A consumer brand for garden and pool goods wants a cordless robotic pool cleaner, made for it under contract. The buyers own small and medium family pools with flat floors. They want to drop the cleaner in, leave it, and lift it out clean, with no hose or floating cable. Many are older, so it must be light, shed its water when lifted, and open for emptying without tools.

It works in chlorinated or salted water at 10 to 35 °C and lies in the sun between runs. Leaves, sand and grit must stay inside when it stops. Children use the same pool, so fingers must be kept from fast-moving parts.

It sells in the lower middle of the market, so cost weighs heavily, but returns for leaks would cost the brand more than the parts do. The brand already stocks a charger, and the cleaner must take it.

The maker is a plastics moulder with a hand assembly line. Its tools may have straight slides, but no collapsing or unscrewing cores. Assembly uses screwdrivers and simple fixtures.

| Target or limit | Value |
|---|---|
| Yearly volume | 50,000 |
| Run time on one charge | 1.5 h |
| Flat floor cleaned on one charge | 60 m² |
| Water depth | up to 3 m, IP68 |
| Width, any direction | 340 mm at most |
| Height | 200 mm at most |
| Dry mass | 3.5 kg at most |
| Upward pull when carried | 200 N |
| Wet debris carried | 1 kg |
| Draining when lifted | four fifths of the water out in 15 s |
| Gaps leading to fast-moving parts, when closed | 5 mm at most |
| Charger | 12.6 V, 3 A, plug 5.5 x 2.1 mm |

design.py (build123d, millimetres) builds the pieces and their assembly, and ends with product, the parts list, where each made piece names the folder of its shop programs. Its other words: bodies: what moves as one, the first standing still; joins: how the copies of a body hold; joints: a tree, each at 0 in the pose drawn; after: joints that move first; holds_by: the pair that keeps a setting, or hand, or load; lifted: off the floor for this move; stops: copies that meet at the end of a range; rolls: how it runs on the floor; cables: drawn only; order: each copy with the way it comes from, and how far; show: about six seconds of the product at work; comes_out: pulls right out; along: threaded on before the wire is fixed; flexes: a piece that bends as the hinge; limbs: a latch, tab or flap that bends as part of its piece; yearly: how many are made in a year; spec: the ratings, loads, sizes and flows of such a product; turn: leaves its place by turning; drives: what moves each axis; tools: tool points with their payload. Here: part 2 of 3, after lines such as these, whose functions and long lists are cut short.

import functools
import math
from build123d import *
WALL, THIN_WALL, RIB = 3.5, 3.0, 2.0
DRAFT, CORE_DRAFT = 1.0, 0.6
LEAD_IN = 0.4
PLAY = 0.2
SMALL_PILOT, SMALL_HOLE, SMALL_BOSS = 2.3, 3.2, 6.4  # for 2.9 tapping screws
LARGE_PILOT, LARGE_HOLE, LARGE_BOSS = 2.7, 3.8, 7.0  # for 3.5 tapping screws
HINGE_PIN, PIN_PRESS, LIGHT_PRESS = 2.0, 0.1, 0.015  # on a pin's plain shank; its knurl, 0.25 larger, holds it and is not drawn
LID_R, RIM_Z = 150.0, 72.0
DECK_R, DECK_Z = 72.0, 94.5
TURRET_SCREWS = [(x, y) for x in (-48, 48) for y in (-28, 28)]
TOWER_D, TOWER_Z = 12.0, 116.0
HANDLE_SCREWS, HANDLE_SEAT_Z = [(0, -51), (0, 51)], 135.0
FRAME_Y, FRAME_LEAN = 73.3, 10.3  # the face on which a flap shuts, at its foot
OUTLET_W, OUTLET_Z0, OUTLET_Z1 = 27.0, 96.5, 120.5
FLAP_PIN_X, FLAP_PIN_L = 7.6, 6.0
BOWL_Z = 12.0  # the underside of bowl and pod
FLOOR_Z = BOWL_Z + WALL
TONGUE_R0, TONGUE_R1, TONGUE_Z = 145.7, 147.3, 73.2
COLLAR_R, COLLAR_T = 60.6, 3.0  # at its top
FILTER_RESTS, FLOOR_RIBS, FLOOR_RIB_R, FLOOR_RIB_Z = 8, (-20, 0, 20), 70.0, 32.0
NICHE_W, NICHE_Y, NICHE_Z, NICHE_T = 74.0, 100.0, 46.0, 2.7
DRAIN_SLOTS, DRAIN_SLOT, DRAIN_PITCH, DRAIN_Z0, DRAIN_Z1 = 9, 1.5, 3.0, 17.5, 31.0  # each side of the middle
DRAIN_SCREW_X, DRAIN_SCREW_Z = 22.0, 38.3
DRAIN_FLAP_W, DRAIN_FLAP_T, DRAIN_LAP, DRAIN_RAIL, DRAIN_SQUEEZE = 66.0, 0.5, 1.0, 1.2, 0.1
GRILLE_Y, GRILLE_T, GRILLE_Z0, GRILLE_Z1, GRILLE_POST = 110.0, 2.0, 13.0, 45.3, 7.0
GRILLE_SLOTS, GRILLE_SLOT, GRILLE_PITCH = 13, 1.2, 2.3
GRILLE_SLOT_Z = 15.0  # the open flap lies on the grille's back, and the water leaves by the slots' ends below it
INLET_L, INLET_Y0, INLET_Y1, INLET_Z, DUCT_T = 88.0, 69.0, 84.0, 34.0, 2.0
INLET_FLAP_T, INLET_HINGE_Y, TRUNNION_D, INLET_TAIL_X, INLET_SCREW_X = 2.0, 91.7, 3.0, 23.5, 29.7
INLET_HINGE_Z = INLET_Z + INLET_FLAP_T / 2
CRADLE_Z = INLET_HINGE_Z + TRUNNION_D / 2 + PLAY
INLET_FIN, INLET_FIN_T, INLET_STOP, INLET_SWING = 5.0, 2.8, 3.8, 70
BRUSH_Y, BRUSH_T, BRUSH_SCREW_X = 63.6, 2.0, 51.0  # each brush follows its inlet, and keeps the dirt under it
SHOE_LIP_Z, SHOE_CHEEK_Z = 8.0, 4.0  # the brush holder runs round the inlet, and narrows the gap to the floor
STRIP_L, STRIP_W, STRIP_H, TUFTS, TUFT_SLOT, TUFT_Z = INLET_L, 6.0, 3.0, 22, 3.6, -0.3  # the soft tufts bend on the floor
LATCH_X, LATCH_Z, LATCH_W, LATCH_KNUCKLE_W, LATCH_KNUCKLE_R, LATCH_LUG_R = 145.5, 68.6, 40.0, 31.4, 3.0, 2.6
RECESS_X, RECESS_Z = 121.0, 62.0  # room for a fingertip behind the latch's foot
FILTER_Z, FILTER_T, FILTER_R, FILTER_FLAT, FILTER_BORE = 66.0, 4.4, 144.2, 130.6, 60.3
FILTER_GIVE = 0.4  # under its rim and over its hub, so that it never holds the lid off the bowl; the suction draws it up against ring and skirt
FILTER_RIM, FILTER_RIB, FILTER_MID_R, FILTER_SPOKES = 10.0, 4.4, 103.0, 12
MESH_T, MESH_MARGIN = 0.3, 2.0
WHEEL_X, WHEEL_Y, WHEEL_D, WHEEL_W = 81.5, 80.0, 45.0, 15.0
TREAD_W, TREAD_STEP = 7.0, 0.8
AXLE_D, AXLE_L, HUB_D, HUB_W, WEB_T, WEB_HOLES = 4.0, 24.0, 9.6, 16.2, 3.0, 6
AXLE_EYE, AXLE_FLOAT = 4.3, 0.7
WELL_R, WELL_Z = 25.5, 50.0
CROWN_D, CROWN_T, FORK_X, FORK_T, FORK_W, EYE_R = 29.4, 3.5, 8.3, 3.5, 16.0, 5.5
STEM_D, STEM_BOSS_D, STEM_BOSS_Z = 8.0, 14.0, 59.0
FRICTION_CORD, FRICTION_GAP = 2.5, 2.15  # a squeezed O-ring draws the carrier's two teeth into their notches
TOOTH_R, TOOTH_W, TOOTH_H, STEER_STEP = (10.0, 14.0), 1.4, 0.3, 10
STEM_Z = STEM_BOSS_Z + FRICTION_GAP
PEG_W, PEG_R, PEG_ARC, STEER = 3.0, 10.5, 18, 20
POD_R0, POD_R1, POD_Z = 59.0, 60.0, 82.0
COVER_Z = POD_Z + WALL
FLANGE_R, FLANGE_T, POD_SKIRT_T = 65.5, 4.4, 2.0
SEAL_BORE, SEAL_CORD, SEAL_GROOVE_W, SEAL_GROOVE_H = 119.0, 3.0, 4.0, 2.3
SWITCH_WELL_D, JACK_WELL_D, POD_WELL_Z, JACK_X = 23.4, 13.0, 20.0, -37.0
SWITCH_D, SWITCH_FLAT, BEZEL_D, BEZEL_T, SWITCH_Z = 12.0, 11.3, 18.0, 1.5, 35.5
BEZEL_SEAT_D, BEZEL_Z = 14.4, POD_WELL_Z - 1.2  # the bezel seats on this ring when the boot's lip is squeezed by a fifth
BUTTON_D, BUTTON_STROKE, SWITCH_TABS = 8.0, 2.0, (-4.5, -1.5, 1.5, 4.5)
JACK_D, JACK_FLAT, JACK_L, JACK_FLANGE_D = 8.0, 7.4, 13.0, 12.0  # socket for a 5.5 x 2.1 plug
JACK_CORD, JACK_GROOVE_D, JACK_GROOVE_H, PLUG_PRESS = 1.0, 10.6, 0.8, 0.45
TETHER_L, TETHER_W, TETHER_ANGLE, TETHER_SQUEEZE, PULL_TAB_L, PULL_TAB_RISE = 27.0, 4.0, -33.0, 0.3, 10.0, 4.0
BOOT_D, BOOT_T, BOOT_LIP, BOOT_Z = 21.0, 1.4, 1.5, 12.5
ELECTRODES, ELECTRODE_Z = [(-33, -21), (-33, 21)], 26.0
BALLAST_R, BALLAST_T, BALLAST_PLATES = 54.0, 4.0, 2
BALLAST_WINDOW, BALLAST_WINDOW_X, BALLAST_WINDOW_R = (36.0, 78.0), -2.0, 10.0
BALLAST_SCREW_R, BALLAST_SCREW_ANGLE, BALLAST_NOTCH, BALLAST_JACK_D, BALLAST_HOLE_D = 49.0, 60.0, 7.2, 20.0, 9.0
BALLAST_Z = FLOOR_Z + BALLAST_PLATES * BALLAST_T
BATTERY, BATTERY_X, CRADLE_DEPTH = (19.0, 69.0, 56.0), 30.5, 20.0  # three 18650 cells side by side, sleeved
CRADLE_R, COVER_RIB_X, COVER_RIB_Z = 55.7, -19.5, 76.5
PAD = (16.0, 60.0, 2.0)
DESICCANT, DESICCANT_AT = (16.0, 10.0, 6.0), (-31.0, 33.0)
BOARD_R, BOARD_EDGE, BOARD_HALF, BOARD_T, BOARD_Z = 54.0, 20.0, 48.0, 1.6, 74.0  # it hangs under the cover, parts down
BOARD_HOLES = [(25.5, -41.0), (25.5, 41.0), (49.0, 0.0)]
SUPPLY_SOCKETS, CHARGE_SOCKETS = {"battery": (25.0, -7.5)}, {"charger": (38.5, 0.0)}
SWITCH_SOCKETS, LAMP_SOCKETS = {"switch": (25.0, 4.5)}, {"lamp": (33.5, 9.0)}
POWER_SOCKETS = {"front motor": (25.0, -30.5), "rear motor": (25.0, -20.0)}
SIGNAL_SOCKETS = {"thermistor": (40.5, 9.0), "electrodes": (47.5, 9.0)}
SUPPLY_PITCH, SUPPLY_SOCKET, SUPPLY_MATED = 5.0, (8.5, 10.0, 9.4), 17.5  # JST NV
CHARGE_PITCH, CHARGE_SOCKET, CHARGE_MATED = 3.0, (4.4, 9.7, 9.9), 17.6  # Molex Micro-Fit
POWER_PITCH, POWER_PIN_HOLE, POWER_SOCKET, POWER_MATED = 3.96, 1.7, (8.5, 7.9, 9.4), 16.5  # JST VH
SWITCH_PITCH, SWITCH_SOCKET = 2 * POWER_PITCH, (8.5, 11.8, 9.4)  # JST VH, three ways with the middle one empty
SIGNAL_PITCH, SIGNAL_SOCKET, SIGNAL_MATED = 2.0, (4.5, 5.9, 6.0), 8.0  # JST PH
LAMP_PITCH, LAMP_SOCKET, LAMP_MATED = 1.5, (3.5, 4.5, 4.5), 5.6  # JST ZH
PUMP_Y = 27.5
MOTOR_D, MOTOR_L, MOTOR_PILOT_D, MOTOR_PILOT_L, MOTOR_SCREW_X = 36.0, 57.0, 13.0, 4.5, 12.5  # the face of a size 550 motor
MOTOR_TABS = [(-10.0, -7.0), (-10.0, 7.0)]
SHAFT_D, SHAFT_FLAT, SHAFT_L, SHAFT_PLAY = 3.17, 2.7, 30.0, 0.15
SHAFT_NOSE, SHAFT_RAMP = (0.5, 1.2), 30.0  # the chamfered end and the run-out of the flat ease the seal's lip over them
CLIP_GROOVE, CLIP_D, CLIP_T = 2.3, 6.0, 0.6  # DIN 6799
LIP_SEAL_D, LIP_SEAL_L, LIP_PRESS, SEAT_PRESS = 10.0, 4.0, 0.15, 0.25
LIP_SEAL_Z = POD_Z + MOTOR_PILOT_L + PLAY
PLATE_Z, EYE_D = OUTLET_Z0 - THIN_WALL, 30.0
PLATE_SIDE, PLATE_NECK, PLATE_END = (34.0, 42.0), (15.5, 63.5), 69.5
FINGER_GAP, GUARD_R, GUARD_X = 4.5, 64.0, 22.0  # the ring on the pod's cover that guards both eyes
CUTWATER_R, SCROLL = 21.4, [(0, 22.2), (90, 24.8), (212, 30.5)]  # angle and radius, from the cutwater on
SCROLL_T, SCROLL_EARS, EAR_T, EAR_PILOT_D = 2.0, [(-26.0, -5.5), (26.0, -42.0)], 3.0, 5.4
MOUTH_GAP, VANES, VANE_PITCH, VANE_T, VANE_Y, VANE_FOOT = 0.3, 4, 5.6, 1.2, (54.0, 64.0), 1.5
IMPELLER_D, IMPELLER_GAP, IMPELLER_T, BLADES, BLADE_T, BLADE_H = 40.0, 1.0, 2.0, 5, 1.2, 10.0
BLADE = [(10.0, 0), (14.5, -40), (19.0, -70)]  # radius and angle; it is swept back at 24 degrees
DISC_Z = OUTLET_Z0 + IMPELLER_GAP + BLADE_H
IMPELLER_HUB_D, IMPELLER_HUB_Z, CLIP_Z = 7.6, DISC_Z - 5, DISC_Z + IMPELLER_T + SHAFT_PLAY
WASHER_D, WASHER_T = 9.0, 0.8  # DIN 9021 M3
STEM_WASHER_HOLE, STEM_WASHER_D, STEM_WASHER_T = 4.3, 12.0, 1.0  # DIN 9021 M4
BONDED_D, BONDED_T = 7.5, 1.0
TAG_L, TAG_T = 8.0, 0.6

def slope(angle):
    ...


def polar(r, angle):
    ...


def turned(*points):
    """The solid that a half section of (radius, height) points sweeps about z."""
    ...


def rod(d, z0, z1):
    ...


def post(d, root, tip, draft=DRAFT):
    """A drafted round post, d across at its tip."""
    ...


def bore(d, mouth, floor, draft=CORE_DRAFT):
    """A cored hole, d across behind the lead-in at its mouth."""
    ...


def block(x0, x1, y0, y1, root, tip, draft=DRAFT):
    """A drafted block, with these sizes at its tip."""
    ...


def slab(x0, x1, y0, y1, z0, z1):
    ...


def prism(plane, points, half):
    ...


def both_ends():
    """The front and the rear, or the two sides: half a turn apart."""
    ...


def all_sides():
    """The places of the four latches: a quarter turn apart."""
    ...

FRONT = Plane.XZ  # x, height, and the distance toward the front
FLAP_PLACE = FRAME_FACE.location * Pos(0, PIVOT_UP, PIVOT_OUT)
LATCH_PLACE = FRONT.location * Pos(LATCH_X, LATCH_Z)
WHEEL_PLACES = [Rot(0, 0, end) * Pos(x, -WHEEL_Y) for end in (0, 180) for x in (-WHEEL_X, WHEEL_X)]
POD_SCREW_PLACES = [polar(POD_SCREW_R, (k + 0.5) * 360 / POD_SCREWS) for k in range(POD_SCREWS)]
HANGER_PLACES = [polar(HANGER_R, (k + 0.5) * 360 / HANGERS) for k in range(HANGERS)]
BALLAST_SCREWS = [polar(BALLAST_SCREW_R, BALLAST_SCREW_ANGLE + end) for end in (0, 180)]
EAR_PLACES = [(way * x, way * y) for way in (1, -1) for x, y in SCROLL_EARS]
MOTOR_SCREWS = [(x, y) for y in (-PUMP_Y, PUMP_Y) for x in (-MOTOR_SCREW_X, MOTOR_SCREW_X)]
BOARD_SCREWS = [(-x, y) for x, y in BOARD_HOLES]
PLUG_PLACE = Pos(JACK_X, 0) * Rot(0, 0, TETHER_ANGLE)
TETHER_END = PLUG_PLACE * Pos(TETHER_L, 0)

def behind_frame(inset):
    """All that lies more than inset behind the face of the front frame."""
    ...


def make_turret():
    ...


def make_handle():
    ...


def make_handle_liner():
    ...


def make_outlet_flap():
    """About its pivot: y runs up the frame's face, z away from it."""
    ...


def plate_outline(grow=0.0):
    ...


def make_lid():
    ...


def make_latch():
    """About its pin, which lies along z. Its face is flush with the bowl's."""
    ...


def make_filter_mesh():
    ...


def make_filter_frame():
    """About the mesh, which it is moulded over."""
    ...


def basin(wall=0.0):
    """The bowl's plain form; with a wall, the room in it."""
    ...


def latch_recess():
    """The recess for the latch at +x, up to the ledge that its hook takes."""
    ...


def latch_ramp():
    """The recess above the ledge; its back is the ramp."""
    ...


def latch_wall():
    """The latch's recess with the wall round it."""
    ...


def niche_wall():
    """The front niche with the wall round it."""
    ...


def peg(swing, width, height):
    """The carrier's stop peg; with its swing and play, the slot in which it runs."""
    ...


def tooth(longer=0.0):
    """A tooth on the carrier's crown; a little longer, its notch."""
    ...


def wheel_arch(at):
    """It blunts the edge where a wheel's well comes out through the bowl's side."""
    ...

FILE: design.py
def make_bowl():
    niche, rim_top = NICHE_W / 2, RIM_Z + 2 * WALL
    with BuildPart() as room:
        add(basin(WALL))
        add(post(2 * TONGUE_R0 - 1.4, rim_top, BOWL_Z, CORE_DRAFT), mode=Mode.INTERSECT)
        with Locations(WHEEL_PLACES):
            add(post(2 * (WELL_R + WALL), BOWL_Z, WELL_Z + WALL), mode=Mode.SUBTRACT)
        with both_ends():
            add(niche_wall(), mode=Mode.SUBTRACT)
        with all_sides():
            add(latch_wall(), mode=Mode.SUBTRACT)
    with BuildPart() as part:
        add(basin())
        add(turned((0, RIM_Z), (TONGUE_R1, RIM_Z), (TONGUE_R1 - PLAY, TONGUE_Z), (0, TONGUE_Z)))
        with Locations(WHEEL_PLACES):
            add(post(2 * WELL_R, 0, WELL_Z), mode=Mode.SUBTRACT)
        add([wheel_arch(place.position) for place in WHEEL_PLACES], mode=Mode.SUBTRACT)
        with both_ends():
            add(FRONT * block(-niche, niche, 0, NICHE_Z, LID_R, NICHE_Y, CORE_DRAFT), mode=Mode.SUBTRACT)
        with all_sides():
            add([latch_recess(), latch_ramp()], mode=Mode.SUBTRACT)
        add(room.part, mode=Mode.SUBTRACT)
        # The collar round the pod, on which the filter lies, and the ribs that back up its rim
        add(post(2 * (COLLAR_R + COLLAR_T), FLOOR_Z, FILTER_Z, CORE_DRAFT))
        add(post(2 * (POD_R0 + 0.6), FILTER_Z, BOWL_Z), mode=Mode.SUBTRACT)
        with PolarLocations(0, FILTER_RESTS, 180 / FILTER_RESTS):
            add(block(FILTER_R - 0.8 * FILTER_RIM, LID_R, -RIB / 2, RIB / 2, BOWL_Z, FILTER_Z - FILTER_GIVE, CORE_DRAFT) & basin(WALL / 2))
        # Ribs that stiffen the floor; the water drains past their inner ends
        with PolarLocations(0, 2):
            add([Rot(0, 0, angle) * block(FLOOR_RIB_R, LID_R if angle else RECESS_X - RIB, -RIB / 2, RIB / 2, FLOOR_Z - 1, FLOOR_RIB_Z) & basin(WALL / 2) for angle in FLOOR_RIBS])
        # Bearings for the wheel carriers, each with a slot that ends its travel and notches for its teeth
        with Locations(WHEEL_PLACES):
            add(post(STEM_BOSS_D, WELL_Z + WALL, STEM_BOSS_Z))
            add([bore(STEM_D + PLAY, WELL_Z, STEM_BOSS_Z), peg(STEER - math.degrees(PLAY / PEG_R), PEG_W + 2 * PLAY, WALL)], mode=Mode.SUBTRACT)
            add([Rot(0, 0, end + angle) * tooth(PLAY) for end in (0, 180) for angle in range(-STEER, STEER + 1, STEER_STEP)], mode=Mode.SUBTRACT)
        # Inlet ducts, with the cradles, screw posts and stop of their flaps
        reach = INLET_L / 2
        stop_z = INLET_HINGE_Z + (INLET_STOP * math.cos(math.radians(INLET_SWING)) - INLET_FIN_T / 2 - 0.05) / math.sin(math.radians(INLET_SWING))
        hinge_posts = [Pos(side * INLET_SCREW_X, -INLET_HINGE_Y) for side in (-1, 1)]
        with both_ends():
            add(block(-reach - DUCT_T, reach + DUCT_T, -INLET_Y1 - DUCT_T, DUCT_T - INLET_Y0, FLOOR_Z, INLET_Z))
            add(block(-reach, reach, -INLET_Y1, -INLET_Y0, BOWL_Z, INLET_Z), mode=Mode.SUBTRACT)
            add(block(-RIB / 2, RIB / 2, 1 - NICHE_Y, -INLET_HINGE_Y - INLET_STOP, FLOOR_Z, stop_z, CORE_DRAFT))
            add([place * post(SMALL_BOSS, FLOOR_Z, CRADLE_Z, CORE_DRAFT) for place in hinge_posts])
            add([block(x, x + WALL, -INLET_HINGE_Y - 3.3, -INLET_HINGE_Y + 3.3, FLOOR_Z, CRADLE_Z, CORE_DRAFT) for x in (INLET_TAIL_X + LEAD_IN, -INLET_TAIL_X - LEAD_IN - WALL)])
            add(block(-INLET_TAIL_X - 3.2, INLET_TAIL_X + 3.2, -INLET_HINGE_Y - TRUNNION_D / 2 - 0.1, -INLET_HINGE_Y + TRUNNION_D / 2 + 0.1, CRADLE_Z, INLET_HINGE_Z - TRUNNION_D / 2 - 0.1), mode=Mode.SUBTRACT)
            add([place * hole for place in hinge_posts for hole in (bore(SMALL_PILOT, CRADLE_Z, CRADLE_Z - 10), post(SMALL_HOLE, BOWL_Z, CRADLE_Z - 12))], mode=Mode.SUBTRACT)
        # Bosses for the brushes
        with Locations([(x, y) for x in (-BRUSH_SCREW_X, BRUSH_SCREW_X) for y in (-BRUSH_Y, BRUSH_Y)]):
            add(post(SMALL_BOSS, FLOOR_Z, BOWL_Z + 10.5))
            add(bore(SMALL_PILOT, BOWL_Z, BOWL_Z + 8.5), mode=Mode.SUBTRACT)
        # Strainer slots in the back of each niche, and the bosses for its mesh, flap and grille
        pegs = [FRONT.location * Pos(side * DRAIN_SCREW_X, DRAIN_SCREW_Z) for side in (-1, 1)]
        slot = FRONT * slab(-DRAIN_SLOT / 2, DRAIN_SLOT / 2, DRAIN_Z0, DRAIN_Z1, NICHE_Y - WALL - PLAY, NICHE_Y)
        slots = [Pos(side * (GRILLE_POST / 2 + (k + 0.5) * DRAIN_PITCH), 0) * slot for side in (-1, 1) for k in range(DRAIN_SLOTS)]
        with both_ends():
            add([place * post(SMALL_BOSS - PLAY, NICHE_Y, GRILLE_Y - GRILLE_T) for place in pegs])
            add([place * bore(SMALL_PILOT, GRILLE_Y - GRILLE_T, NICHE_Y - 0.5) for place in pegs] + slots, mode=Mode.SUBTRACT)
    return part.part


def make_inlet_flap():
    """About its hinge, which lies along x; the plate lies toward +y. Acetal sinks, so it falls shut under water."""
    near, far, half = INLET_HINGE_Y - INLET_Y1 - DUCT_T, INLET_HINGE_Y - INLET_Y0 + DUCT_T, INLET_L / 2 + DUCT_T
    with BuildPart() as part:
        with BuildSketch():
            with Locations((0, (near + far) / 2)):
                RectangleRounded(2 * half, far - near, 1)
            Rectangle(2 * INLET_TAIL_X, near + 1, align=(Align.CENTER, Align.MIN))
        extrude(amount=INLET_FLAP_T / 2, both=True)
        Cylinder(TRUNNION_D / 2, 2 * (INLET_TAIL_X + 2.9), rotation=(0, 90, 0))
        add(block(-5, 5, -INLET_FIN_T / 2, INLET_FIN_T / 2, 0, INLET_FIN))  # the fin that meets the stop
        with Locations((0, (near + far) / 2, INLET_FLAP_T / 2)):
            Box(INLET_L - 6, RIB - 0.4, 2, align=(Align.CENTER, Align.CENTER, Align.MIN))
    return part.part


def drain_sheet(width, bottom, thick):
    """A sheet that hangs on the two bosses in a niche; y is the height."""
    top = GRILLE_Z1 - PLAY
    with BuildPart() as part:
        with BuildSketch():
            with Locations((0, (bottom + top) / 2)):
                RectangleRounded(width, top - bottom, 2)
            with Locations((-DRAIN_SCREW_X, DRAIN_SCREW_Z), (DRAIN_SCREW_X, DRAIN_SCREW_Z)):
                Circle(SMALL_BOSS / 2 + 0.1, mode=Mode.SUBTRACT)
        extrude(amount=thick)
    return part.part


def make_drain_mesh():
    """It keeps the sand in while the bowl drains."""
    return drain_sheet(NICHE_W - 1, GRILLE_Z0, MESH_T)


def make_drain_flap():
    """Suction holds it on the slots; when the robot is lifted, the water bends it aside."""
    return drain_sheet(DRAIN_FLAP_W, DRAIN_Z0 - DRAIN_LAP, DRAIN_FLAP_T)


def make_drain_grille():
    """Its face is at z = 0, and y is the height."""
    half, depth = NICHE_W / 2 - 0.4, GRILLE_Y - NICHE_Y - MESH_T
    with BuildPart() as part:
        with BuildSketch():
            with Locations((0, (GRILLE_Z0 + GRILLE_Z1) / 2)):
                Rectangle(2 * half, GRILLE_Z1 - GRILLE_Z0)
            with Locations([(side * (GRILLE_POST / 2 + GRILLE_SLOT / 2 + k * GRILLE_PITCH), (GRILLE_SLOT_Z + DRAIN_Z1) / 2) for side in (-1, 1) for k in range(GRILLE_SLOTS)]):
                Rectangle(GRILLE_SLOT, DRAIN_Z1 - GRILLE_SLOT_Z, mode=Mode.SUBTRACT)
            with Locations((-DRAIN_SCREW_X, DRAIN_SCREW_Z), (DRAIN_SCREW_X, DRAIN_SCREW_Z)):
                Circle(SMALL_HOLE / 2, mode=Mode.SUBTRACT)
        extrude(amount=-GRILLE_T)
        # Two cheeks and the lower rail hold the mesh on the bowl, and the upper rail clamps the flap on it
        add([block(x, x + RIB, GRILLE_Z0 + 0.3, GRILLE_Z1 - 0.3, -GRILLE_T, -depth) for x in (0.3 - half, half - 0.3 - RIB)])
        add(block(1 - half, half - 1, GRILLE_Z0 + 0.3, GRILLE_Z0 + 0.3 + DRAIN_RAIL, -GRILLE_T, -depth))
        add(block(1 - half, half - 1, DRAIN_Z1 + DRAIN_LAP, DRAIN_Z1 + DRAIN_LAP + DRAIN_RAIL, -GRILLE_T, DRAIN_FLAP_T - DRAIN_SQUEEZE - depth))
    return part.part


def make_brush_holder():
    """Its back is at z = 0, and the inlet lies toward -y. The strip's back is shut in between it and the bowl, and the tufts hang through its slot.
    With the brush, its lip and two cheeks leave the inlet a third of its open gap, so the water sweeps the floor at about 0.6 m/s."""
    long, wide = STRIP_L / 2 + 2 * PLAY, STRIP_W / 2 + PLAY
    side, front, keel = wide + RIB - PLAY, BRUSH_Y - INLET_Y1 - 2 * PLAY, SHOE_CHEEK_Z - BOWL_Z
    runner = [(side, 0), (front - THIN_WALL, 0), (front - THIN_WALL + PLAY, -BRUSH_T), (front + THIN_WALL, keel), (wide - RIB, keel), (side - PLAY, -BRUSH_T - STRIP_H)]
    with BuildPart() as part:
        add(prism(Plane.YZ, runner, LID_R) & block(-long - RIB, long + RIB, -LID_R, LID_R, 0, keel))
        add(block(-long, long, front, -side, keel, 0), mode=Mode.SUBTRACT)
        add([block(-long - PLAY, long + PLAY, y0, y1, keel - 1, z, CORE_DRAFT) for y0, y1, z in ((-LID_R, front + 1, SHOE_LIP_Z - BOWL_Z), (-side - 1, LID_R, -BRUSH_T - STRIP_H))], mode=Mode.SUBTRACT)
        with BuildSketch():
            SlotOverall(2 * (BRUSH_SCREW_X + side), 2 * side - PLAY)
        extrude(amount=-BRUSH_T, taper=DRAFT)
        add([block(PLAY - long, long - PLAY, -wide, wide, 0, -STRIP_H), block(2 * PLAY - long, long - 2 * PLAY, -TUFT_SLOT / 2, TUFT_SLOT / 2, -BRUSH_T - STRIP_H, -STRIP_H)], mode=Mode.SUBTRACT)
        with Locations((-BRUSH_SCREW_X, 0), (BRUSH_SCREW_X, 0)):
            add(rod(SMALL_HOLE, -BRUSH_T, 0), mode=Mode.SUBTRACT)
    return part.part


def make_wheel():
    """About its axle, which lies along z."""
    r, half, tread = WHEEL_D / 2, WHEEL_W / 2, TREAD_W / 2
    side = [(0, HUB_W / 2), (HUB_D / 2, HUB_W / 2), (HUB_D / 2 + PLAY, WEB_T / 2), (r - WALL, WEB_T / 2), (r - WALL + 0.3, half),
            (r - TREAD_STEP - 0.8, half), (r - TREAD_STEP - PLAY, half - 0.6), (r - TREAD_STEP, tread), (r - 0.06, tread - 0.3)]
    with BuildPart() as part:
        with BuildSketch(Plane.XZ):
            Polygon(*side, (r, 0), *[(x, -z) for x, z in side[::-1]], align=None)
        revolve(axis=Axis.Z)
        add([bore(AXLE_D - PIN_PRESS, way * HUB_W / 2, 0, 0) for way in (-1, 1)], mode=Mode.SUBTRACT)
        with PolarLocations(r / 2 + 0.5, WEB_HOLES):
            Cylinder(WEB_T, WHEEL_W, mode=Mode.SUBTRACT)
    return part.part


def axle_eye(side):
    """Round in the carrier's leg at -x, and a slot in the one at +x."""
    with BuildSketch() as sketch:
        with Locations((0, WHEEL_D / 2)):
            if side < 0:
                Circle(AXLE_EYE / 2)
            else:
                SlotCenterToCenter(2 * AXLE_FLOAT, AXLE_EYE)
    return sketch.sketch


def make_wheel_carrier():
    """Its stem lies along z, and the floor is at z = 0."""
    axle, under = WHEEL_D / 2, WELL_Z - CROWN_T
    with BuildPart() as part:
        with BuildSketch(Plane.YZ):
            with BuildLine():
                eye = CenterArc((0, axle), EYE_R, 186, 168)
                Polyline(eye @ 1, (FORK_W / 2, under), (-FORK_W / 2, under), eye @ 0)
            make_face()
        extrude(amount=CROWN_D, both=True)
        thinning = (under - axle + EYE_R) * slope(CORE_DRAFT)
        legs = [block(x + thinning, x + FORK_T - thinning, -FORK_W, FORK_W, under, axle - EYE_R - 0.1, CORE_DRAFT) for x in (FORK_X, -FORK_X - FORK_T)]
        add(legs[0] + legs[1], mode=Mode.INTERSECT)
        add(post(CROWN_D, under, WELL_Z))
        add(turned((0, WELL_Z), (STEM_D / 2, WELL_Z), (STEM_D / 2 - 0.11, STEM_Z - 0.3), (STEM_D / 2 - LEAD_IN, STEM_Z), (0, STEM_Z)))
        add(peg(0, PEG_W, THIN_WALL))
        add(bore(LARGE_PILOT, STEM_Z, WELL_Z - 0.5), mode=Mode.SUBTRACT)
        with both_ends():
            add(tooth())
        for side in (-1, 1):
            extrude(Plane.YZ * axle_eye(side), amount=CROWN_D, dir=(side, 0, 0), mode=Mode.SUBTRACT)
    return part.part


# ---------------------------------------------------------------- Pod and pumps

def ears(places, d):
    """A round ear at each place, running in to the flange."""
    with BuildSketch() as sketch:
        for x, y in places:
            SlotCenterPoint((x * 0.97, y * 0.97), (x, y), d)
    return sketch.sketch


def make_pod_cup():
    under, foot = POD_Z - FLANGE_T, FILTER_Z + FILTER_T + FILTER_GIVE
    groove = (SEAL_BORE + SEAL_CORD - SEAL_GROOVE_W) / 2 - PLAY
    # The skirt laps the lip on the filter's hub
    skirt = [(FLANGE_R - POD_SKIRT_T - 2 * PLAY, under), (FLANGE_R - POD_SKIRT_T - PLAY, foot), (FLANGE_R - PLAY, foot)]
    with BuildPart() as part:
        with BuildSketch(Plane.XZ):
            Polygon((0, BOWL_Z), (POD_R0 - 1.5, BOWL_Z), (POD_R0, BOWL_Z + 1.5), (POD_R1, under), *skirt, (FLANGE_R, POD_Z),
                    (groove + SEAL_GROOVE_W, POD_Z), (groove + SEAL_GROOVE_W, POD_Z - SEAL_GROOVE_H), (groove, POD_Z - SEAL_GROOVE_H), (groove, POD_Z),
                    (POD_R1 - WALL + LEAD_IN, POD_Z), (POD_R1 - WALL, POD_Z - LEAD_IN), (POD_R0 - WALL, FLOOR_Z + 1), (POD_R0 - WALL - 1, FLOOR_Z), (0, FLOOR_Z), align=None)
        revolve(axis=Axis.Z)
        # Screw bosses outside the seal, and the ears by which the pod hangs under the lid
        with Locations(POD_SCREW_PLACES):
            add(post(SMALL_BOSS, POD_Z, foot))
            add(bore(SMALL_PILOT, POD_Z, foot + 1.1), mode=Mode.SUBTRACT)
        with BuildSketch(Plane.XY.offset(POD_Z)):
            add(ears(HANGER_PLACES, LARGE_BOSS + 3))
            Circle(FLANGE_R - 1, mode=Mode.SUBTRACT)
        extrude(amount=-WALL, taper=DRAFT)
        with Locations(HANGER_PLACES):
            add(rod(LARGE_HOLE, POD_Z - WALL, POD_Z), mode=Mode.SUBTRACT)
        add(block(POD_R0 - WALL - PLAY, POD_R1 - 2.5, -0.6, 0.6, FLOOR_Z, POD_Z - LEAD_IN, CORE_DRAFT))  # clocks the cover
        # Wells for the switch and the charging socket; a flat in each hole holds them while their nuts are tightened
        for x, well in ((0, SWITCH_WELL_D), (JACK_X, JACK_WELL_D)):
            with Locations((x, 0)):
                add(post(well + 2 * THIN_WALL, FLOOR_Z, POD_WELL_Z + WALL))
                add(post(well, BOWL_Z, POD_WELL_Z, CORE_DRAFT), mode=Mode.SUBTRACT)
        add(post(BEZEL_SEAT_D, POD_WELL_Z, BEZEL_Z))
        for x, d, flat in ((0, SWITCH_D, SWITCH_FLAT), (JACK_X, JACK_D, JACK_FLAT)):
            extrude(Pos(x, 0, BOWL_Z) * shaft_section(d + PLAY, flat + PLAY), amount=POD_WELL_Z + WALL - BOWL_Z, mode=Mode.SUBTRACT)
        with Locations(TETHER_END):  # a blind boss for the plug's tether
            add(post(SMALL_BOSS, FLOOR_Z, BOWL_Z + 10))
            add(bore(SMALL_PILOT, BOWL_Z, BOWL_Z + 8), mode=Mode.SUBTRACT)
        add(Pos(JACK_X, 0) * rod(JACK_GROOVE_D, POD_WELL_Z, POD_WELL_Z + JACK_GROOVE_H), mode=Mode.SUBTRACT)  # for the socket's O-ring
        with Locations(ELECTRODES):
            add(post(LARGE_BOSS, FLOOR_Z, ELECTRODE_Z))
            add(post(SMALL_HOLE, ELECTRODE_Z, BOWL_Z, CORE_DRAFT), mode=Mode.SUBTRACT)
        with Locations(BALLAST_SCREWS):
            add(post(SMALL_BOSS, FLOOR_Z, BALLAST_Z - PLAY))
            add(bore(SMALL_PILOT, BALLAST_Z - PLAY, BOWL_Z + 1.7), mode=Mode.SUBTRACT)
    return part.part


def make_pod_cover():
    spigot, seal_top = POD_R1 - WALL - PLAY, LIP_SEAL_Z + LIP_SEAL_L
    cradle_x, cradle_y, cradle_z = BATTERY[0] / 2 + 2 * PLAY, BATTERY[1] / 2 + 2 * PLAY, POD_Z - CRADLE_DEPTH
    low, high = DECK_Z - WALL - FINGER_GAP, PLATE_Z - FINGER_GAP
    with BuildPart() as guard:  # it keeps fingers from the pumps when the top is off; it is higher under the eye plate's ends, and a notch at each side drains it
        add(turned((GUARD_R - RIB, COVER_Z), (GUARD_R, COVER_Z), (GUARD_R - 0.1, high), (GUARD_R - RIB + 0.1, high)))
        add([slab(GUARD_X, LID_R, -LID_R, LID_R, low, PLATE_Z), slab(-LID_R, -GUARD_X, -LID_R, LID_R, low, PLATE_Z)], mode=Mode.SUBTRACT)
        add(slab(-LID_R, LID_R, -RIB / 2, RIB / 2, POD_Z, PLATE_Z), mode=Mode.SUBTRACT)
    with BuildPart() as ribs:  # the battery's cradle, and ribs against the water's pressure
        with Locations((BATTERY_X, 0)):
            add(block(-cradle_x - RIB, cradle_x + RIB, -cradle_y - RIB, cradle_y + RIB, POD_Z, cradle_z, CORE_DRAFT))
            add(block(-cradle_x - RIB, -cradle_x - PLAY, -POD_R1, POD_R1, POD_Z, cradle_z, CORE_DRAFT))
            add(block(-cradle_x, cradle_x, -cradle_y, cradle_y, cradle_z, POD_Z, CORE_DRAFT), mode=Mode.SUBTRACT)
        add(block(COVER_RIB_X - RIB / 2, COVER_RIB_X + RIB / 2, -POD_R1, POD_R1, POD_Z, COVER_RIB_Z, CORE_DRAFT))
        add(block(-POD_R1, BATTERY_X - cradle_x - RIB / 2, -RIB / 2, RIB / 2, POD_Z, COVER_RIB_Z, CORE_DRAFT))
        add(post(2 * CRADLE_R - LEAD_IN, POD_Z, cradle_z, CORE_DRAFT), mode=Mode.INTERSECT)
    with BuildPart() as part:
        with BuildSketch(Plane.XY.offset(POD_Z)):
            Circle(FLANGE_R)
            add(ears(POD_SCREW_PLACES, SMALL_BOSS + 1.6))
        extrude(amount=WALL)
        with Locations(POD_SCREW_PLACES):
            add(rod(SMALL_HOLE, POD_Z, COVER_Z), mode=Mode.SUBTRACT)
        add(turned((spigot - 2, POD_Z), (spigot, POD_Z), (spigot - 0.06, COVER_RIB_Z + 1), (spigot - 0.5, COVER_RIB_Z), (spigot - 1.9, COVER_RIB_Z)) - slab(0, LID_R, -1.2, 1.2, 0, POD_Z))
        add(ribs.part)
        add(guard.part)
        # A seat for each motor's pilot, with the shaft seal behind it
        with Locations((0, -PUMP_Y), (0, PUMP_Y)):
            add(turned((0, COVER_Z), (8.6, COVER_Z), (8.5, LIP_SEAL_Z + 1), (7.3, LIP_SEAL_Z + 2.2), (7.2, seal_top + RIB), (0, seal_top + RIB)))
            add([bore(MOTOR_PILOT_D + PLAY, POD_Z, LIP_SEAL_Z), bore(LIP_SEAL_D - SEAT_PRESS, LIP_SEAL_Z, seal_top, 0), rod(SHAFT_D + 1.8, seal_top, seal_top + RIB)], mode=Mode.SUBTRACT)
        with Locations(MOTOR_SCREWS):
            add(rod(SMALL_HOLE, POD_Z, COVER_Z), mode=Mode.SUBTRACT)
        # Posts for the eye plate and the scrolls, and for the board
        with Locations(EAR_PLACES):
            add([post(EAR_PILOT_D + 3, COVER_Z, PLATE_Z), post(EAR_PILOT_D, PLATE_Z, OUTLET_Z0 + 1, CORE_DRAFT)])
            add(bore(SMALL_PILOT, OUTLET_Z0 + 1, COVER_Z), mode=Mode.SUBTRACT)
        with Locations(BOARD_SCREWS):
            add(post(SMALL_BOSS - 0.4, POD_Z, BOARD_Z))
            add(bore(SMALL_PILOT, BOARD_Z, POD_Z + 0.6), mode=Mode.SUBTRACT)
    return part.part


def vanes(root, tip, play=0.0):
    """The finger guard in the front duct: its slots are 4.5 wide at most."""
    half = VANE_T / 2 + play
    return [block(x - half, x + half, -VANE_Y[1] - play, play - VANE_Y[0], root, tip, CORE_DRAFT) for x in ((k - (VANES - 1) / 2) * VANE_PITCH for k in range(VANES))]


def make_eye_plate():
    """The floor of both scrolls; the water comes up through its two eyes."""
    with BuildPart() as part:
        extrude(plate_outline(), amount=THIN_WALL)
        with Locations((0, -PUMP_Y), (0, PUMP_Y)):
            add(turned((0, 0), (EYE_D / 2 + 1.5, 0), (EYE_D / 2, 1.5), (EYE_D / 2, THIN_WALL), (0, THIN_WALL)), mode=Mode.SUBTRACT)
        with Locations(EAR_PLACES):
            add(bore(EAR_PILOT_D + 1.5 * PLAY, 0, THIN_WALL), mode=Mode.SUBTRACT)
        with both_ends():  # pockets that hold the tips of the vanes
            add(vanes(THIN_WALL, THIN_WALL - VANE_FOOT - PLAY, PLAY), mode=Mode.SUBTRACT)
    return part.part


def scroll_outline(grow, z):
    """The front scroll's spiral and its duct, at height z, grown outward."""
    half, end = OUTLET_W / 2, -FRAME_Y - WALL
    tongue = (half, -PUMP_Y - math.sqrt(CUTWATER_R ** 2 - half ** 2))
    spiral = [Vector(polar(r, angle)) - (0, PUMP_Y) for angle, r in SCROLL]
    with BuildSketch(Plane.XY.offset(z)) as sketch:
        with BuildLine():
            narrow = ThreePointArc(tongue, *spiral[:2])
            wide = TangentArc(*spiral[1:], tangent=narrow % 1)
            Polyline(wide @ 1, (-half, 2 - PLATE_NECK[1]), (-half, end), (half, end), tongue)
        make_face()
        if grow:
            offset(amount=grow, kind=Kind.INTERSECTION, mode=Mode.REPLACE)
    return sketch.sketch


def make_scroll():
    lean, roof = (OUTLET_Z1 - OUTLET_Z0) * slope(CORE_DRAFT), OUTLET_Z1 + SCROLL_T
    with BuildPart() as part:
        loft([scroll_outline(SCROLL_T, OUTLET_Z0), scroll_outline(SCROLL_T - lean, roof)], ruled=True)
        with BuildSketch(Plane.XY.offset(OUTLET_Z0)):
            for x, y in SCROLL_EARS:
                SlotCenterPoint((x * 0.85, (y + PUMP_Y) * 0.85 - PUMP_Y), (x, y), EAR_PILOT_D + 3)
        extrude(amount=EAR_T, taper=DRAFT)
        loft([scroll_outline(0, OUTLET_Z0), scroll_outline(-lean, OUTLET_Z1)], ruled=True, mode=Mode.SUBTRACT)
        with Locations(SCROLL_EARS):
            add([rod(EAR_PILOT_D + PLAY, OUTLET_Z0, OUTLET_Z0 + 1 + PLAY), rod(SMALL_HOLE, OUTLET_Z0, OUTLET_Z0 + EAR_T)], mode=Mode.SUBTRACT)
        add(vanes(OUTLET_Z1, OUTLET_Z0 - VANE_FOOT))
        add(behind_frame(THIN_WALL + MOUTH_GAP), mode=Mode.INTERSECT)
    return part.part


def shaft_section(d, flat):
    with BuildSketch() as sketch:
        Circle(d / 2)
        with Locations((flat - d / 2, 0)):
            Rectangle(d, d, align=(Align.MIN, Align.CENTER), mode=Mode.SUBTRACT)
    return sketch.sketch


def shaft_flat(x):
    """What is cut off the motor's shaft for a flat at x; it runs out in a ramp, on which the impeller sits."""
    foot = SHAFT_D / 2 + SHAFT_PLAY + LEAD_IN
    return prism(Plane.XZ, [(foot, IMPELLER_HUB_Z), (foot, POD_Z + SHAFT_L), (x, POD_Z + SHAFT_L), (x, IMPELLER_HUB_Z + (foot - x) / slope(SHAFT_RAMP))], SHAFT_D)


def blade():
    """One backward-curved blade, hanging from the impeller's disc."""
    with BuildPart() as part:
        with BuildSketch(Plane.XY.offset(DISC_Z)):
            SlotArc(Edge.make_three_point_arc(*[polar(r, angle) for r, angle in BLADE]), BLADE_T + 2 * BLADE_H * slope(CORE_DRAFT))
        extrude(amount=BLADE_H, dir=(0, 0, -1), taper=CORE_DRAFT)
    return part.part


def make_impeller():
    """The shaft's flat drives it; it sits on the flat's run-out, under a clip."""
    top = DISC_Z + IMPELLER_T
    with BuildPart() as part:
        add([post(IMPELLER_D - 0.1, top, DISC_Z), post(IMPELLER_HUB_D, DISC_Z, IMPELLER_HUB_Z)])
        with PolarLocations(0, BLADES):
            add(blade())
        add(bore(SHAFT_D + SHAFT_PLAY, IMPELLER_HUB_Z, top, 0) - shaft_flat(SHAFT_FLAT - (SHAFT_D - SHAFT_PLAY) / 2), mode=Mode.SUBTRACT)
    return part.part

def make_ballast_plate():
    with BuildPart() as part:
        with BuildSketch():
            Circle(BALLAST_R)
            with Locations((BALLAST_WINDOW_X, 0)):
                RectangleRounded(*BALLAST_WINDOW, BALLAST_WINDOW_R, mode=Mode.SUBTRACT)
            with Locations((JACK_X, 0)):
                Circle(BALLAST_JACK_D / 2, mode=Mode.SUBTRACT)
            with Locations(ELECTRODES):
                Circle(BALLAST_HOLE_D / 2, mode=Mode.SUBTRACT)
            with PolarLocations(BALLAST_SCREW_R + BALLAST_NOTCH, 2, BALLAST_SCREW_ANGLE):
                SlotCenterToCenter(2 * BALLAST_NOTCH, BALLAST_NOTCH, mode=Mode.SUBTRACT)
        extrude(amount=BALLAST_T)
    return part.part


def make_battery_pad():
    """One lies under the battery. The other is adhesive on both faces, and holds the battery in its cradle while the pod is closed."""
    with BuildPart() as part:
        with BuildSketch():
            RectangleRounded(*PAD[:2], 2)
        extrude(amount=PAD[2])
    return part.part


def make_switch_boot():
    """It wraps the switch's bezel, which squeezes its lip against the pod, outside the bezel's seat."""
    r, lip, hole = BOOT_D / 2, POD_WELL_Z - BOOT_LIP, (BEZEL_SEAT_D + PLAY) / 2
    with BuildPart() as part:
        with BuildSketch(Plane.XZ):
            Polygon((0, BOOT_Z), (r - 3.4, BOOT_Z), (r, BOOT_Z + 3.4), (r, POD_WELL_Z), (hole, POD_WELL_Z), (hole, lip),
                    (r - BOOT_T, lip), (r - BOOT_T, BOOT_Z + 4), (r - 4, BOOT_Z + BOOT_T), (0, BOOT_Z + BOOT_T), align=None)
        revolve(axis=Axis.Z)
    return part.part


def make_socket_plug():
    """It is pushed into the well of the charging socket. Its tether lies toward +x; the tab opposite stands off the pod, for a finger."""
    r, top = JACK_WELL_D / 2 + PLUG_PRESS, POD_WELL_Z - 2.5
    rim, end = -r - RIB, -r - RIB - PULL_TAB_L
    with BuildPart() as part:
        with BuildSketch(Plane.XY.offset(BOWL_Z)):
            Circle(-rim)
            Rectangle(TETHER_L, TETHER_W, align=(Align.MIN, Align.CENTER))
            with Locations((TETHER_L, 0)):
                Circle(WASHER_D / 2)
                Circle(SMALL_HOLE / 2, mode=Mode.SUBTRACT)
        extrude(amount=-RIB)
        add(prism(Plane.XZ, [(x, BOWL_Z - drop) for x, drop in ((-r, 0), (rim, 0), (end, PULL_TAB_RISE), (end, PULL_TAB_RISE + RIB), (rim, RIB), (-r, RIB))], TETHER_W))
        add(turned((r - 2.4, BOWL_Z), (r, BOWL_Z), (r, top - 0.8), (r - 0.8, top), (r - 2.4, top)))
    return part.part


def make_control_board():
    with BuildPart() as part:
        with BuildSketch():
            Circle(BOARD_R)
            with Locations((BOARD_EDGE, 0)):
                Rectangle(BOARD_R, 2 * BOARD_HALF, align=(Align.MIN, Align.CENTER), mode=Mode.INTERSECT)
            with Locations(BOARD_HOLES):
                Circle(SMALL_HOLE / 2, mode=Mode.SUBTRACT)
            for sockets, pitch in ((SUPPLY_SOCKETS, SUPPLY_PITCH), (SWITCH_SOCKETS, SWITCH_PITCH), (POWER_SOCKETS, POWER_PITCH)):
                with Locations(*sockets.values()), GridLocations(0, pitch, 1, 2):
                    Circle(POWER_PIN_HOLE / 2, mode=Mode.SUBTRACT)
        extrude(amount=BOARD_T)
    return part.part


# ---------------------------------------------------------------- Bought parts

def make_motor():
    """Size 550: its face is at z = 0."""
    with BuildPart() as part:
        add([turned((0, 0), (MOTOR_D / 2 - 1, 0), (MOTOR_D / 2, -1), (MOTOR_D / 2, -MOTOR_L), (0, -MOTOR_L)), rod(MOTOR_PILOT_D, -MOTOR_L - MOTOR_PILOT_L, MOTOR_PILOT_L)])
        with Locations(MOTOR_TABS):
            add(slab(-0.3, 0.3, -2, 2, -MOTOR_L - 5, -MOTOR_L))
        with Locations((-MOTOR_SCREW_X, 0), (MOTOR_SCREW_X, 0)):
            add(rod(3, -6, 0), mode=Mode.SUBTRACT)
        add(rod(SHAFT_D + 0.06, -MOTOR_L - 2, MOTOR_PILOT_L), mode=Mode.SUBTRACT)
    return part.part


def make_motor_shaft():
    r, tail = SHAFT_D / 2, -MOTOR_L - 2
    with BuildPart() as part:
        add(turned((0, tail), (r, tail), (r, SHAFT_L - SHAFT_NOSE[1]), (r - SHAFT_NOSE[0], SHAFT_L), (0, SHAFT_L)))
        add(Pos(0, 0, -POD_Z) * shaft_flat(SHAFT_FLAT - r), mode=Mode.SUBTRACT)
        add(Pos(0, 0, CLIP_Z - POD_Z) * ring(CLIP_GROOVE, CLIP_D, CLIP_T + 0.05), mode=Mode.SUBTRACT)
    return part.part


def make_clip():
    """It opens toward +y."""
    throat = 0.42 * CLIP_GROOVE
    with BuildPart() as part:
        with BuildSketch():
            Circle(CLIP_D / 2)
            Circle(CLIP_GROOVE / 2, mode=Mode.SUBTRACT)
            Polygon((-throat, 0), (throat, 0), (throat, 1), (1.3, CLIP_D / 2), (-1.3, CLIP_D / 2), (-throat, 1), align=None, mode=Mode.SUBTRACT)
        extrude(amount=CLIP_T)
    return part.part


def make_shaft_seal():
    """Its lip is smaller than the shaft, and presses on it."""
    r, lip = LIP_SEAL_D / 2, SHAFT_D / 2 - LIP_PRESS
    return turned((lip + 0.5, 0), (r, 0), (r, LIP_SEAL_L), (r - 1, LIP_SEAL_L), (r - 1, 1.2), (lip + 1.2, 1.2), (lip + 1.2, 3.4), (lip + 0.3, 3.4), (lip, 2.9), (lip, 2.5), (lip + 0.5, 1.2))


def make_battery():
    with BuildPart() as part:
        with BuildSketch(Plane.XZ):
            RectangleRounded(BATTERY[0], BATTERY[2], 6)
        extrude(amount=BATTERY[1] / 2, both=True)
    return part.part


def make_switch():
    with BuildPart() as part:
        extrude(Pos(0, 0, BEZEL_Z) * shaft_section(SWITCH_D, SWITCH_FLAT), amount=SWITCH_Z - BEZEL_Z)
        add(rod(BEZEL_D, BEZEL_Z - BEZEL_T, BEZEL_Z))
        add(rod(BUTTON_D + 0.1, BOOT_Z, POD_WELL_Z + 2 * BUTTON_STROKE), mode=Mode.SUBTRACT)
        with Locations([(0, y) for y in SWITCH_TABS]):
            add(slab(-0.3, 0.3, -1, 1, SWITCH_Z, SWITCH_Z + 4))
    return part.part


def make_switch_button():
    return rod(BUTTON_D, BOOT_Z + BOOT_T, POD_WELL_Z + BUTTON_STROKE)


def nut(d, across, thick):
    with BuildPart() as part:
        with BuildSketch():
            RegularPolygon(across / 2, 6, major_radius=False)
            Circle(d / 2, mode=Mode.SUBTRACT)
        extrude(amount=thick)
    return part.part


def ring(inner, outer, thick):
    return turned((inner / 2, 0), (outer / 2, 0), (outer / 2, thick), (inner / 2, thick))


def pan_screw(d, length, head, high, point):
    return turned((0, high), (0.32 * head, high), (head / 2, 0.55 * high), (head / 2, 0), (d / 2, 0), (d / 2, point - length), (d / 2 - 0.5 * point if point < 1 else 0.1 * d, -length), (0, -length))


def dowel(d, length):
    return turned((0, 0), (0.4 * d, 0), (d / 2, 0.1 * d), (d / 2, length - 0.1 * d), (0.4 * d, length), (0, length))


def make_jack():
    with BuildPart() as part:
        add(turned((2.8, 2), (JACK_FLANGE_D / 2, 2), (JACK_FLANGE_D / 2, 0), (JACK_D / 2, 0), (JACK_D / 2, -8), (3.25, -8), (3.25, -JACK_L), (0, -JACK_L), (0, -7), (2.8, -7)))
        add(slab(JACK_FLAT - JACK_D / 2, JACK_D, -JACK_D, JACK_D, -JACK_L, -JACK_GROOVE_H), mode=Mode.SUBTRACT)
    return part.part


def make_ring_tag():
    with BuildPart() as part:
        with BuildSketch():
            Circle(3)
            Rectangle(TAG_L, 2.4, align=(Align.MAX, Align.CENTER))
            Circle(SMALL_HOLE / 2, mode=Mode.SUBTRACT)
        extrude(amount=TAG_T)
    return part.part


def plug_key(size, tight=0.0):
    """A plug's section, with the rib that lets it in one way only."""
    with BuildSketch() as sketch:
        Rectangle(size[0] - 2.2 + tight, size[1] - 1.2 + tight)
        Rectangle(size[0] / 2 - 0.5, 1.6, align=(Align.MIN, Align.CENTER))
    return sketch.sketch


def socket(size):
    with BuildPart() as part:
        Box(*size, align=(Align.CENTER, Align.CENTER, Align.MIN))
        extrude(Pos(0, 0, size[2] / 3) * plug_key(size), amount=size[2], mode=Mode.SUBTRACT)
    return part.part


def plug(size, mated):
    with BuildPart() as part:
        extrude(Pos(0, 0, size[2] / 3) * plug_key(size, 2 * LIGHT_PRESS), amount=size[2] * 2 / 3)
        with Locations((0, 0, size[2])):
            Box(size[0] - 1, size[1], mated - size[2], align=(Align.CENTER, Align.CENTER, Align.MIN))
    return part.part


def make_bristle_strip():
    """Its back is at z = 0."""
    with BuildPart() as part:
        add(slab(-STRIP_L / 2, STRIP_L / 2, -STRIP_W / 2, STRIP_W / 2, -STRIP_H, 0))
        with GridLocations(STRIP_L / TUFTS, 0, TUFTS, 1):
            add(post(2.2, TUFT_Z - BOWL_Z, -STRIP_H, 3.5))
    return part.part


def make_desiccant():
    with BuildPart() as part:
        Box(*DESICCANT, align=(Align.CENTER, Align.CENTER, Align.MIN))
        fillet(part.edges().group_by(Axis.Z)[-1], 2.5)
    return part.part


ENDS = [Rot(0, 0, 0), Rot(0, 0, 180)]
SIDES = [Rot(0, 0, angle) for angle in (180, 0, -90, 90)]  # the latches' left, right, front and rear
UP = Rot(180, 0, 0)  # a screw that is driven upward
PUMPS = [Pos(0, -PUMP_Y), Pos(0, PUMP_Y)]
BOARD_PLACE = Pos(0, 0, BOARD_Z) * Rot(0, 180, 0)
AXLE_PLACE = Pos(0, 0, WHEEL_D / 2) * Rot(0, 90, 0)
INLET_WASHERS = [end * Pos(x, -INLET_HINGE_Y, CRADLE_Z) for end in ENDS for x in (-INLET_SCREW_X, INLET_SCREW_X)]
STEM_WASHERS = [place * Pos(0, 0, STEM_Z) for place in WHEEL_PLACES]
BALLAST_WASHERS = [Pos(x, y, BALLAST_Z) for x, y in BALLAST_SCREWS]
TETHER_WASHER = TETHER_END * Pos(0, 0, BOWL_Z - RIB + TETHER_SQUEEZE) * UP
BRUSH_PLACES = [end * Pos(0, -BRUSH_Y, BOWL_Z) for end in ENDS]

if __name__ == "__main__":
    outlet_flap, latch, inlet_flap = make_outlet_flap(), make_latch(), make_inlet_flap()
    drain_mesh, drain_flap, grille, clip = make_drain_mesh(), make_drain_flap(), make_drain_grille(), make_clip()
    holder, bristles, wheel, carrier = make_brush_holder(), make_bristle_strip(), make_wheel(), make_wheel_carrier()
    scroll, impeller, ballast, motor, shaft, lip_seal = make_scroll(), make_impeller(), make_ballast_plate(), make_motor(), make_motor_shaft(), make_shaft_seal()
    screw, long_screw = (pan_screw(2.9, length, 5.5, 2.4, 2.3) for length in (9.5, 13))
    stem_screw, turret_screw = (pan_screw(3.5, length, 6.6, 2.9, 2.8) for length in (9.5, 13))
    motor_screw, electrode = (pan_screw(3, length, 5.6, 2.4, 0.4) for length in (8, 20))
    washer, stem_washer, bonded = ring(SMALL_HOLE, WASHER_D, WASHER_T), ring(STEM_WASHER_HOLE, STEM_WASHER_D, STEM_WASHER_T), ring(3, BONDED_D, BONDED_T)
    pad, tag, lock_nut = make_battery_pad(), make_ring_tag(), nut(3, 5.5, 2.4) + ring(3, 5.2, 4)
    friction_ring = Torus((STEM_D + FRICTION_CORD) / 2, FRICTION_CORD / 2)
    flap_pin, latch_pin, axle = dowel(HINGE_PIN, FLAP_PIN_L), dowel(HINGE_PIN, LATCH_W), dowel(AXLE_D, AXLE_L)
    supply_socket, supply_plug = socket(SUPPLY_SOCKET), plug(SUPPLY_SOCKET, SUPPLY_MATED)
    charge_socket, charge_plug = socket(CHARGE_SOCKET), plug(CHARGE_SOCKET, CHARGE_MATED)
    switch_socket, switch_plug = socket(SWITCH_SOCKET), plug(SWITCH_SOCKET, POWER_MATED)
    power_socket, power_plug = socket(POWER_SOCKET), plug(POWER_SOCKET, POWER_MATED)
    signal_socket, signal_plug = socket(SIGNAL_SOCKET), plug(SIGNAL_SOCKET, SIGNAL_MATED)
    lamp_socket, lamp_plug = socket(LAMP_SOCKET), plug(LAMP_SOCKET, LAMP_MATED)
    mesh_z = FILTER_Z + (FILTER_T - MESH_T) / 2
    assembly = Compound(children=[
        Location() * make_bowl(),  # Bowl-1
        Location() * make_lid(),  # Lid-1
        Location() * make_turret(),  # Turret-1
        Location() * make_handle(),  # Handle-1
        Location() * make_handle_liner(),  # Handle liner-1
        *[end * FLAP_PLACE * outlet_flap for end in ENDS],  # Outlet flap
        *[end * FLAP_PLACE * Rot(0, way, 0) * Pos(0, 0, FLAP_PIN_X) * flap_pin for end in ENDS for way in (-90, 90)],  # Flap pin
        *[side * LATCH_PLACE * latch for side in SIDES],  # Latch
        *[side * LATCH_PLACE * Pos(0, 0, -LATCH_W / 2) * latch_pin for side in SIDES],  # Latch pin
        Pos(0, 0, mesh_z) * make_filter_frame(),  # Filter frame-1
        Pos(0, 0, mesh_z) * make_filter_mesh(),  # Filter mesh-1
        *[end * Pos(0, -INLET_HINGE_Y, INLET_HINGE_Z) * inlet_flap for end in ENDS],  # Inlet flap
        *[end * FRONT.location * Pos(0, 0, NICHE_Y) * drain_mesh for end in ENDS],  # Drain mesh
        *[end * FRONT.location * Pos(0, 0, NICHE_Y + MESH_T) * drain_flap for end in ENDS],  # Drain flap
        *[end * FRONT.location * Pos(0, 0, GRILLE_Y) * grille for end in ENDS],  # Drain grille
        *[place * holder for place in BRUSH_PLACES],  # Brush holder
        *[place * bristles for place in BRUSH_PLACES],  # Bristle strip
        *[place * carrier for place in WHEEL_PLACES],  # Wheel carrier
        *[place * AXLE_PLACE * wheel for place in WHEEL_PLACES],  # Wheel
        *[place * AXLE_PLACE * Pos(0, 0, -AXLE_L / 2) * axle for place in WHEEL_PLACES],  # Axle
        *[place * Pos(0, 0, STEM_Z - FRICTION_GAP / 2) * friction_ring for place in WHEEL_PLACES],  # Friction ring
        Location() * make_pod_cup(),  # Pod cup-1
        Location() * make_pod_cover(),  # Pod cover-1
        Pos(0, 0, POD_Z - SEAL_GROOVE_H / 2) * Torus((SEAL_BORE + SEAL_CORD) / 2, SEAL_CORD / 2),  # Pod seal-1
        *[place * Pos(0, 0, POD_Z) * motor for place in PUMPS],  # Motor
        *[place * Pos(0, 0, POD_Z) * shaft for place in PUMPS],  # Motor shaft
        *[place * Pos(0, 0, LIP_SEAL_Z) * lip_seal for place in PUMPS],  # Shaft seal
        *[place * impeller for place in PUMPS],  # Impeller
        *[place * Pos(0, 0, CLIP_Z) * clip for place in PUMPS],  # Clip
        Pos(0, 0, PLATE_Z) * make_eye_plate(),  # Eye plate-1
        *[end * scroll for end in ENDS],  # Scroll
        *[Pos(0, 0, FLOOR_Z + k * BALLAST_T) * ballast for k in range(BALLAST_PLATES)],  # Ballast plate
        *[Pos(BATTERY_X, 0, z) * pad for z in (BALLAST_Z, POD_Z - PAD[2])],  # Battery pad
        Pos(BATTERY_X, 0, (BALLAST_Z + POD_Z) / 2) * make_battery(),  # Battery-1
        Pos(*DESICCANT_AT, BALLAST_Z) * make_desiccant(),  # Desiccant-1
        BOARD_PLACE * make_control_board(),  # Control board-1
        *[BOARD_PLACE * Pos(x, y, BOARD_T) * supply_socket for x, y in SUPPLY_SOCKETS.values()],  # Supply socket
        *[BOARD_PLACE * Pos(x, y, BOARD_T) * supply_plug for x, y in SUPPLY_SOCKETS.values()],  # Supply plug
        *[BOARD_PLACE * Pos(x, y, BOARD_T) * charge_socket for x, y in CHARGE_SOCKETS.values()],  # Charge lead socket
        *[BOARD_PLACE * Pos(x, y, BOARD_T) * charge_plug for x, y in CHARGE_SOCKETS.values()],  # Charge lead plug
        *[BOARD_PLACE * Pos(x, y, BOARD_T) * switch_socket for x, y in SWITCH_SOCKETS.values()],  # Switch socket
        *[BOARD_PLACE * Pos(x, y, BOARD_T) * switch_plug for x, y in SWITCH_SOCKETS.values()],  # Switch plug
        *[BOARD_PLACE * Pos(x, y, BOARD_T) * power_socket for x, y in POWER_SOCKETS.values()],  # Power socket
        *[BOARD_PLACE * Pos(x, y, BOARD_T) * power_plug for x, y in POWER_SOCKETS.values()],  # Power plug
        *[BOARD_PLACE * Pos(x, y, BOARD_T) * signal_socket for x, y in SIGNAL_SOCKETS.values()],  # Signal socket
        *[BOARD_PLACE * Pos(x, y, BOARD_T) * signal_plug for x, y in SIGNAL_SOCKETS.values()],  # Signal plug
        *[BOARD_PLACE * Pos(x, y, BOARD_T) * lamp_socket for x, y in LAMP_SOCKETS.values()],  # Lamp socket
        *[BOARD_PLACE * Pos(x, y, BOARD_T) * lamp_plug for x, y in LAMP_SOCKETS.values()],  # Lamp plug
        Location() * make_switch(),  # Switch-1
        Location() * make_switch_button(),  # Switch button-1
        Location() * make_switch_boot(),  # Switch boot-1
        Pos(0, 0, POD_WELL_Z + WALL) * nut(SWITCH_D, 14, 2.5),  # Switch nut-1
        Pos(JACK_X, 0, POD_WELL_Z) * UP * make_jack(),  # Charging socket-1
        Pos(JACK_X, 0, POD_WELL_Z + JACK_GROOVE_H / 2) * Torus((JACK_D + JACK_CORD) / 2, JACK_CORD / 2),  # Socket seal-1
        Pos(JACK_X, 0, POD_WELL_Z + WALL) * nut(JACK_D, 13, 4),  # Socket nut-1
        PLUG_PLACE * make_socket_plug(),  # Socket plug-1
        *[Pos(x, y, BOWL_Z - BONDED_T) * UP * electrode for x, y in ELECTRODES],  # Electrode
        *[Pos(x, y, ELECTRODE_Z) * tag for x, y in ELECTRODES],  # Ring tag
        *[Pos(x, y, ELECTRODE_Z + TAG_T) * lock_nut for x, y in ELECTRODES],  # Electrode nut
        *[Pos(x, y, COVER_Z) * bonded for x, y in MOTOR_SCREWS],  # Sealing washer
        *[Pos(x, y, BOWL_Z - BONDED_T) * bonded for x, y in ELECTRODES],  # Sealing washer
        *[Pos(x, y, COVER_Z + BONDED_T) * motor_screw for x, y in MOTOR_SCREWS],  # Motor screw
        *[place * stem_washer for place in STEM_WASHERS],  # Stem washer
        *[place * Pos(0, 0, STEM_WASHER_T) * stem_screw for place in STEM_WASHERS],  # Stem screw
        *[place * washer for place in INLET_WASHERS + BALLAST_WASHERS + [TETHER_WASHER]],  # Washer
        *[place * Pos(0, 0, WASHER_T) * screw for place in INLET_WASHERS + BALLAST_WASHERS],  # Screw
        *[end * FRONT.location * Pos(x, DRAIN_SCREW_Z, GRILLE_Y) * screw for end in ENDS for x in (-DRAIN_SCREW_X, DRAIN_SCREW_X)],  # Screw
        *[place * Pos(x, 0, -BRUSH_T) * UP * screw for place in BRUSH_PLACES for x in (-BRUSH_SCREW_X, BRUSH_SCREW_X)],  # Screw
        *[Pos(x, y, BOARD_Z - BOARD_T) * UP * screw for x, y in BOARD_SCREWS],  # Screw
        TETHER_WASHER * Pos(0, 0, WASHER_T) * screw,  # Screw-18
        *[Pos(x, y, COVER_Z) * long_screw for x, y in POD_SCREW_PLACES],  # Pod screw
        *[Pos(x, y, OUTLET_Z0 + EAR_T) * long_screw for x, y in EAR_PLACES],  # Scroll screw
        *[Pos(x, y, POD_Z - WALL) * UP * turret_screw for x, y in HANGER_PLACES],  # Hanger screw
        *[Pos(x, y, TOWER_Z - THIN_WALL) * UP * turret_screw for x, y in TURRET_SCREWS],  # Turret screw
        *[Pos(x, y, HANDLE_SEAT_Z - THIN_WALL) * UP * turret_screw for x, y in HANDLE_SCREWS],  # Turret screw
    ])


# ---------------------------------------------------------------- The product

def names(piece, first, last=None):
    """Copies first to last of a piece; with one number, the first so many."""
    return [f"{piece}-{k}" for k in (range(first, last + 1) if last else range(1, first + 1))]


def moulded(piece, material, finish):
    return {piece: {"folder": piece.lower().replace(" ", "_"), "material": material, "finish": finish}}


def put(copies, way, travel=30, **more):
    return {"put": [copies] if isinstance(copies, str) else copies, "from": way, "travel": travel, **more}


def wire(d, colour, *points):
    return {"d": d, "finish": f"{colour} plastic", "through": [["top", list(at), list(way)] for at, way in points]}


def plug_end(name, pole):
    """Where a wire enters a plug under the board; pole is -1 or 1."""
    (x, y), pitch, mated = next((sockets[name], pitch, mated) for sockets, pitch, mated in CONNECTORS.values() if name in sockets)
    return (-x, y + pole * pitch / 2, BOARD_Z - BOARD_T - mated), ABOVE


def hank(r, start, end, z, bend=7.0):
    """Spare wire: it follows the cup's wall from one angle to another, turns up and comes back, so that the pod's cover can lie beside the cup while it is plugged."""
    way, angles = math.copysign(1, end - start), (start, (start + end) / 2, end)
    along = lambda angle, height, sense: ((*polar(r, angle), height), (*polar(sense, angle + 90), 0))
    turn = (*polar(r, end + way * math.degrees(bend / r)), z + bend), ABOVE
    return [along(angle, z, way) for angle in angles] + [turn] + [along(angle, z + 2 * bend, -way) for angle in angles[::-1]]


ABOVE, BELOW, LEFT, RIGHT, AHEAD, BEHIND = (0, 0, 1), (0, 0, -1), (-1, 0, 0), (1, 0, 0), (0, -1, 0), (0, 1, 0)
BLUE, BLACK, GREY = "#c4deee plastic", "#232126 plastic", "#4a4c52 plastic"
POLES = ((-1, "red"), (1, "black"))
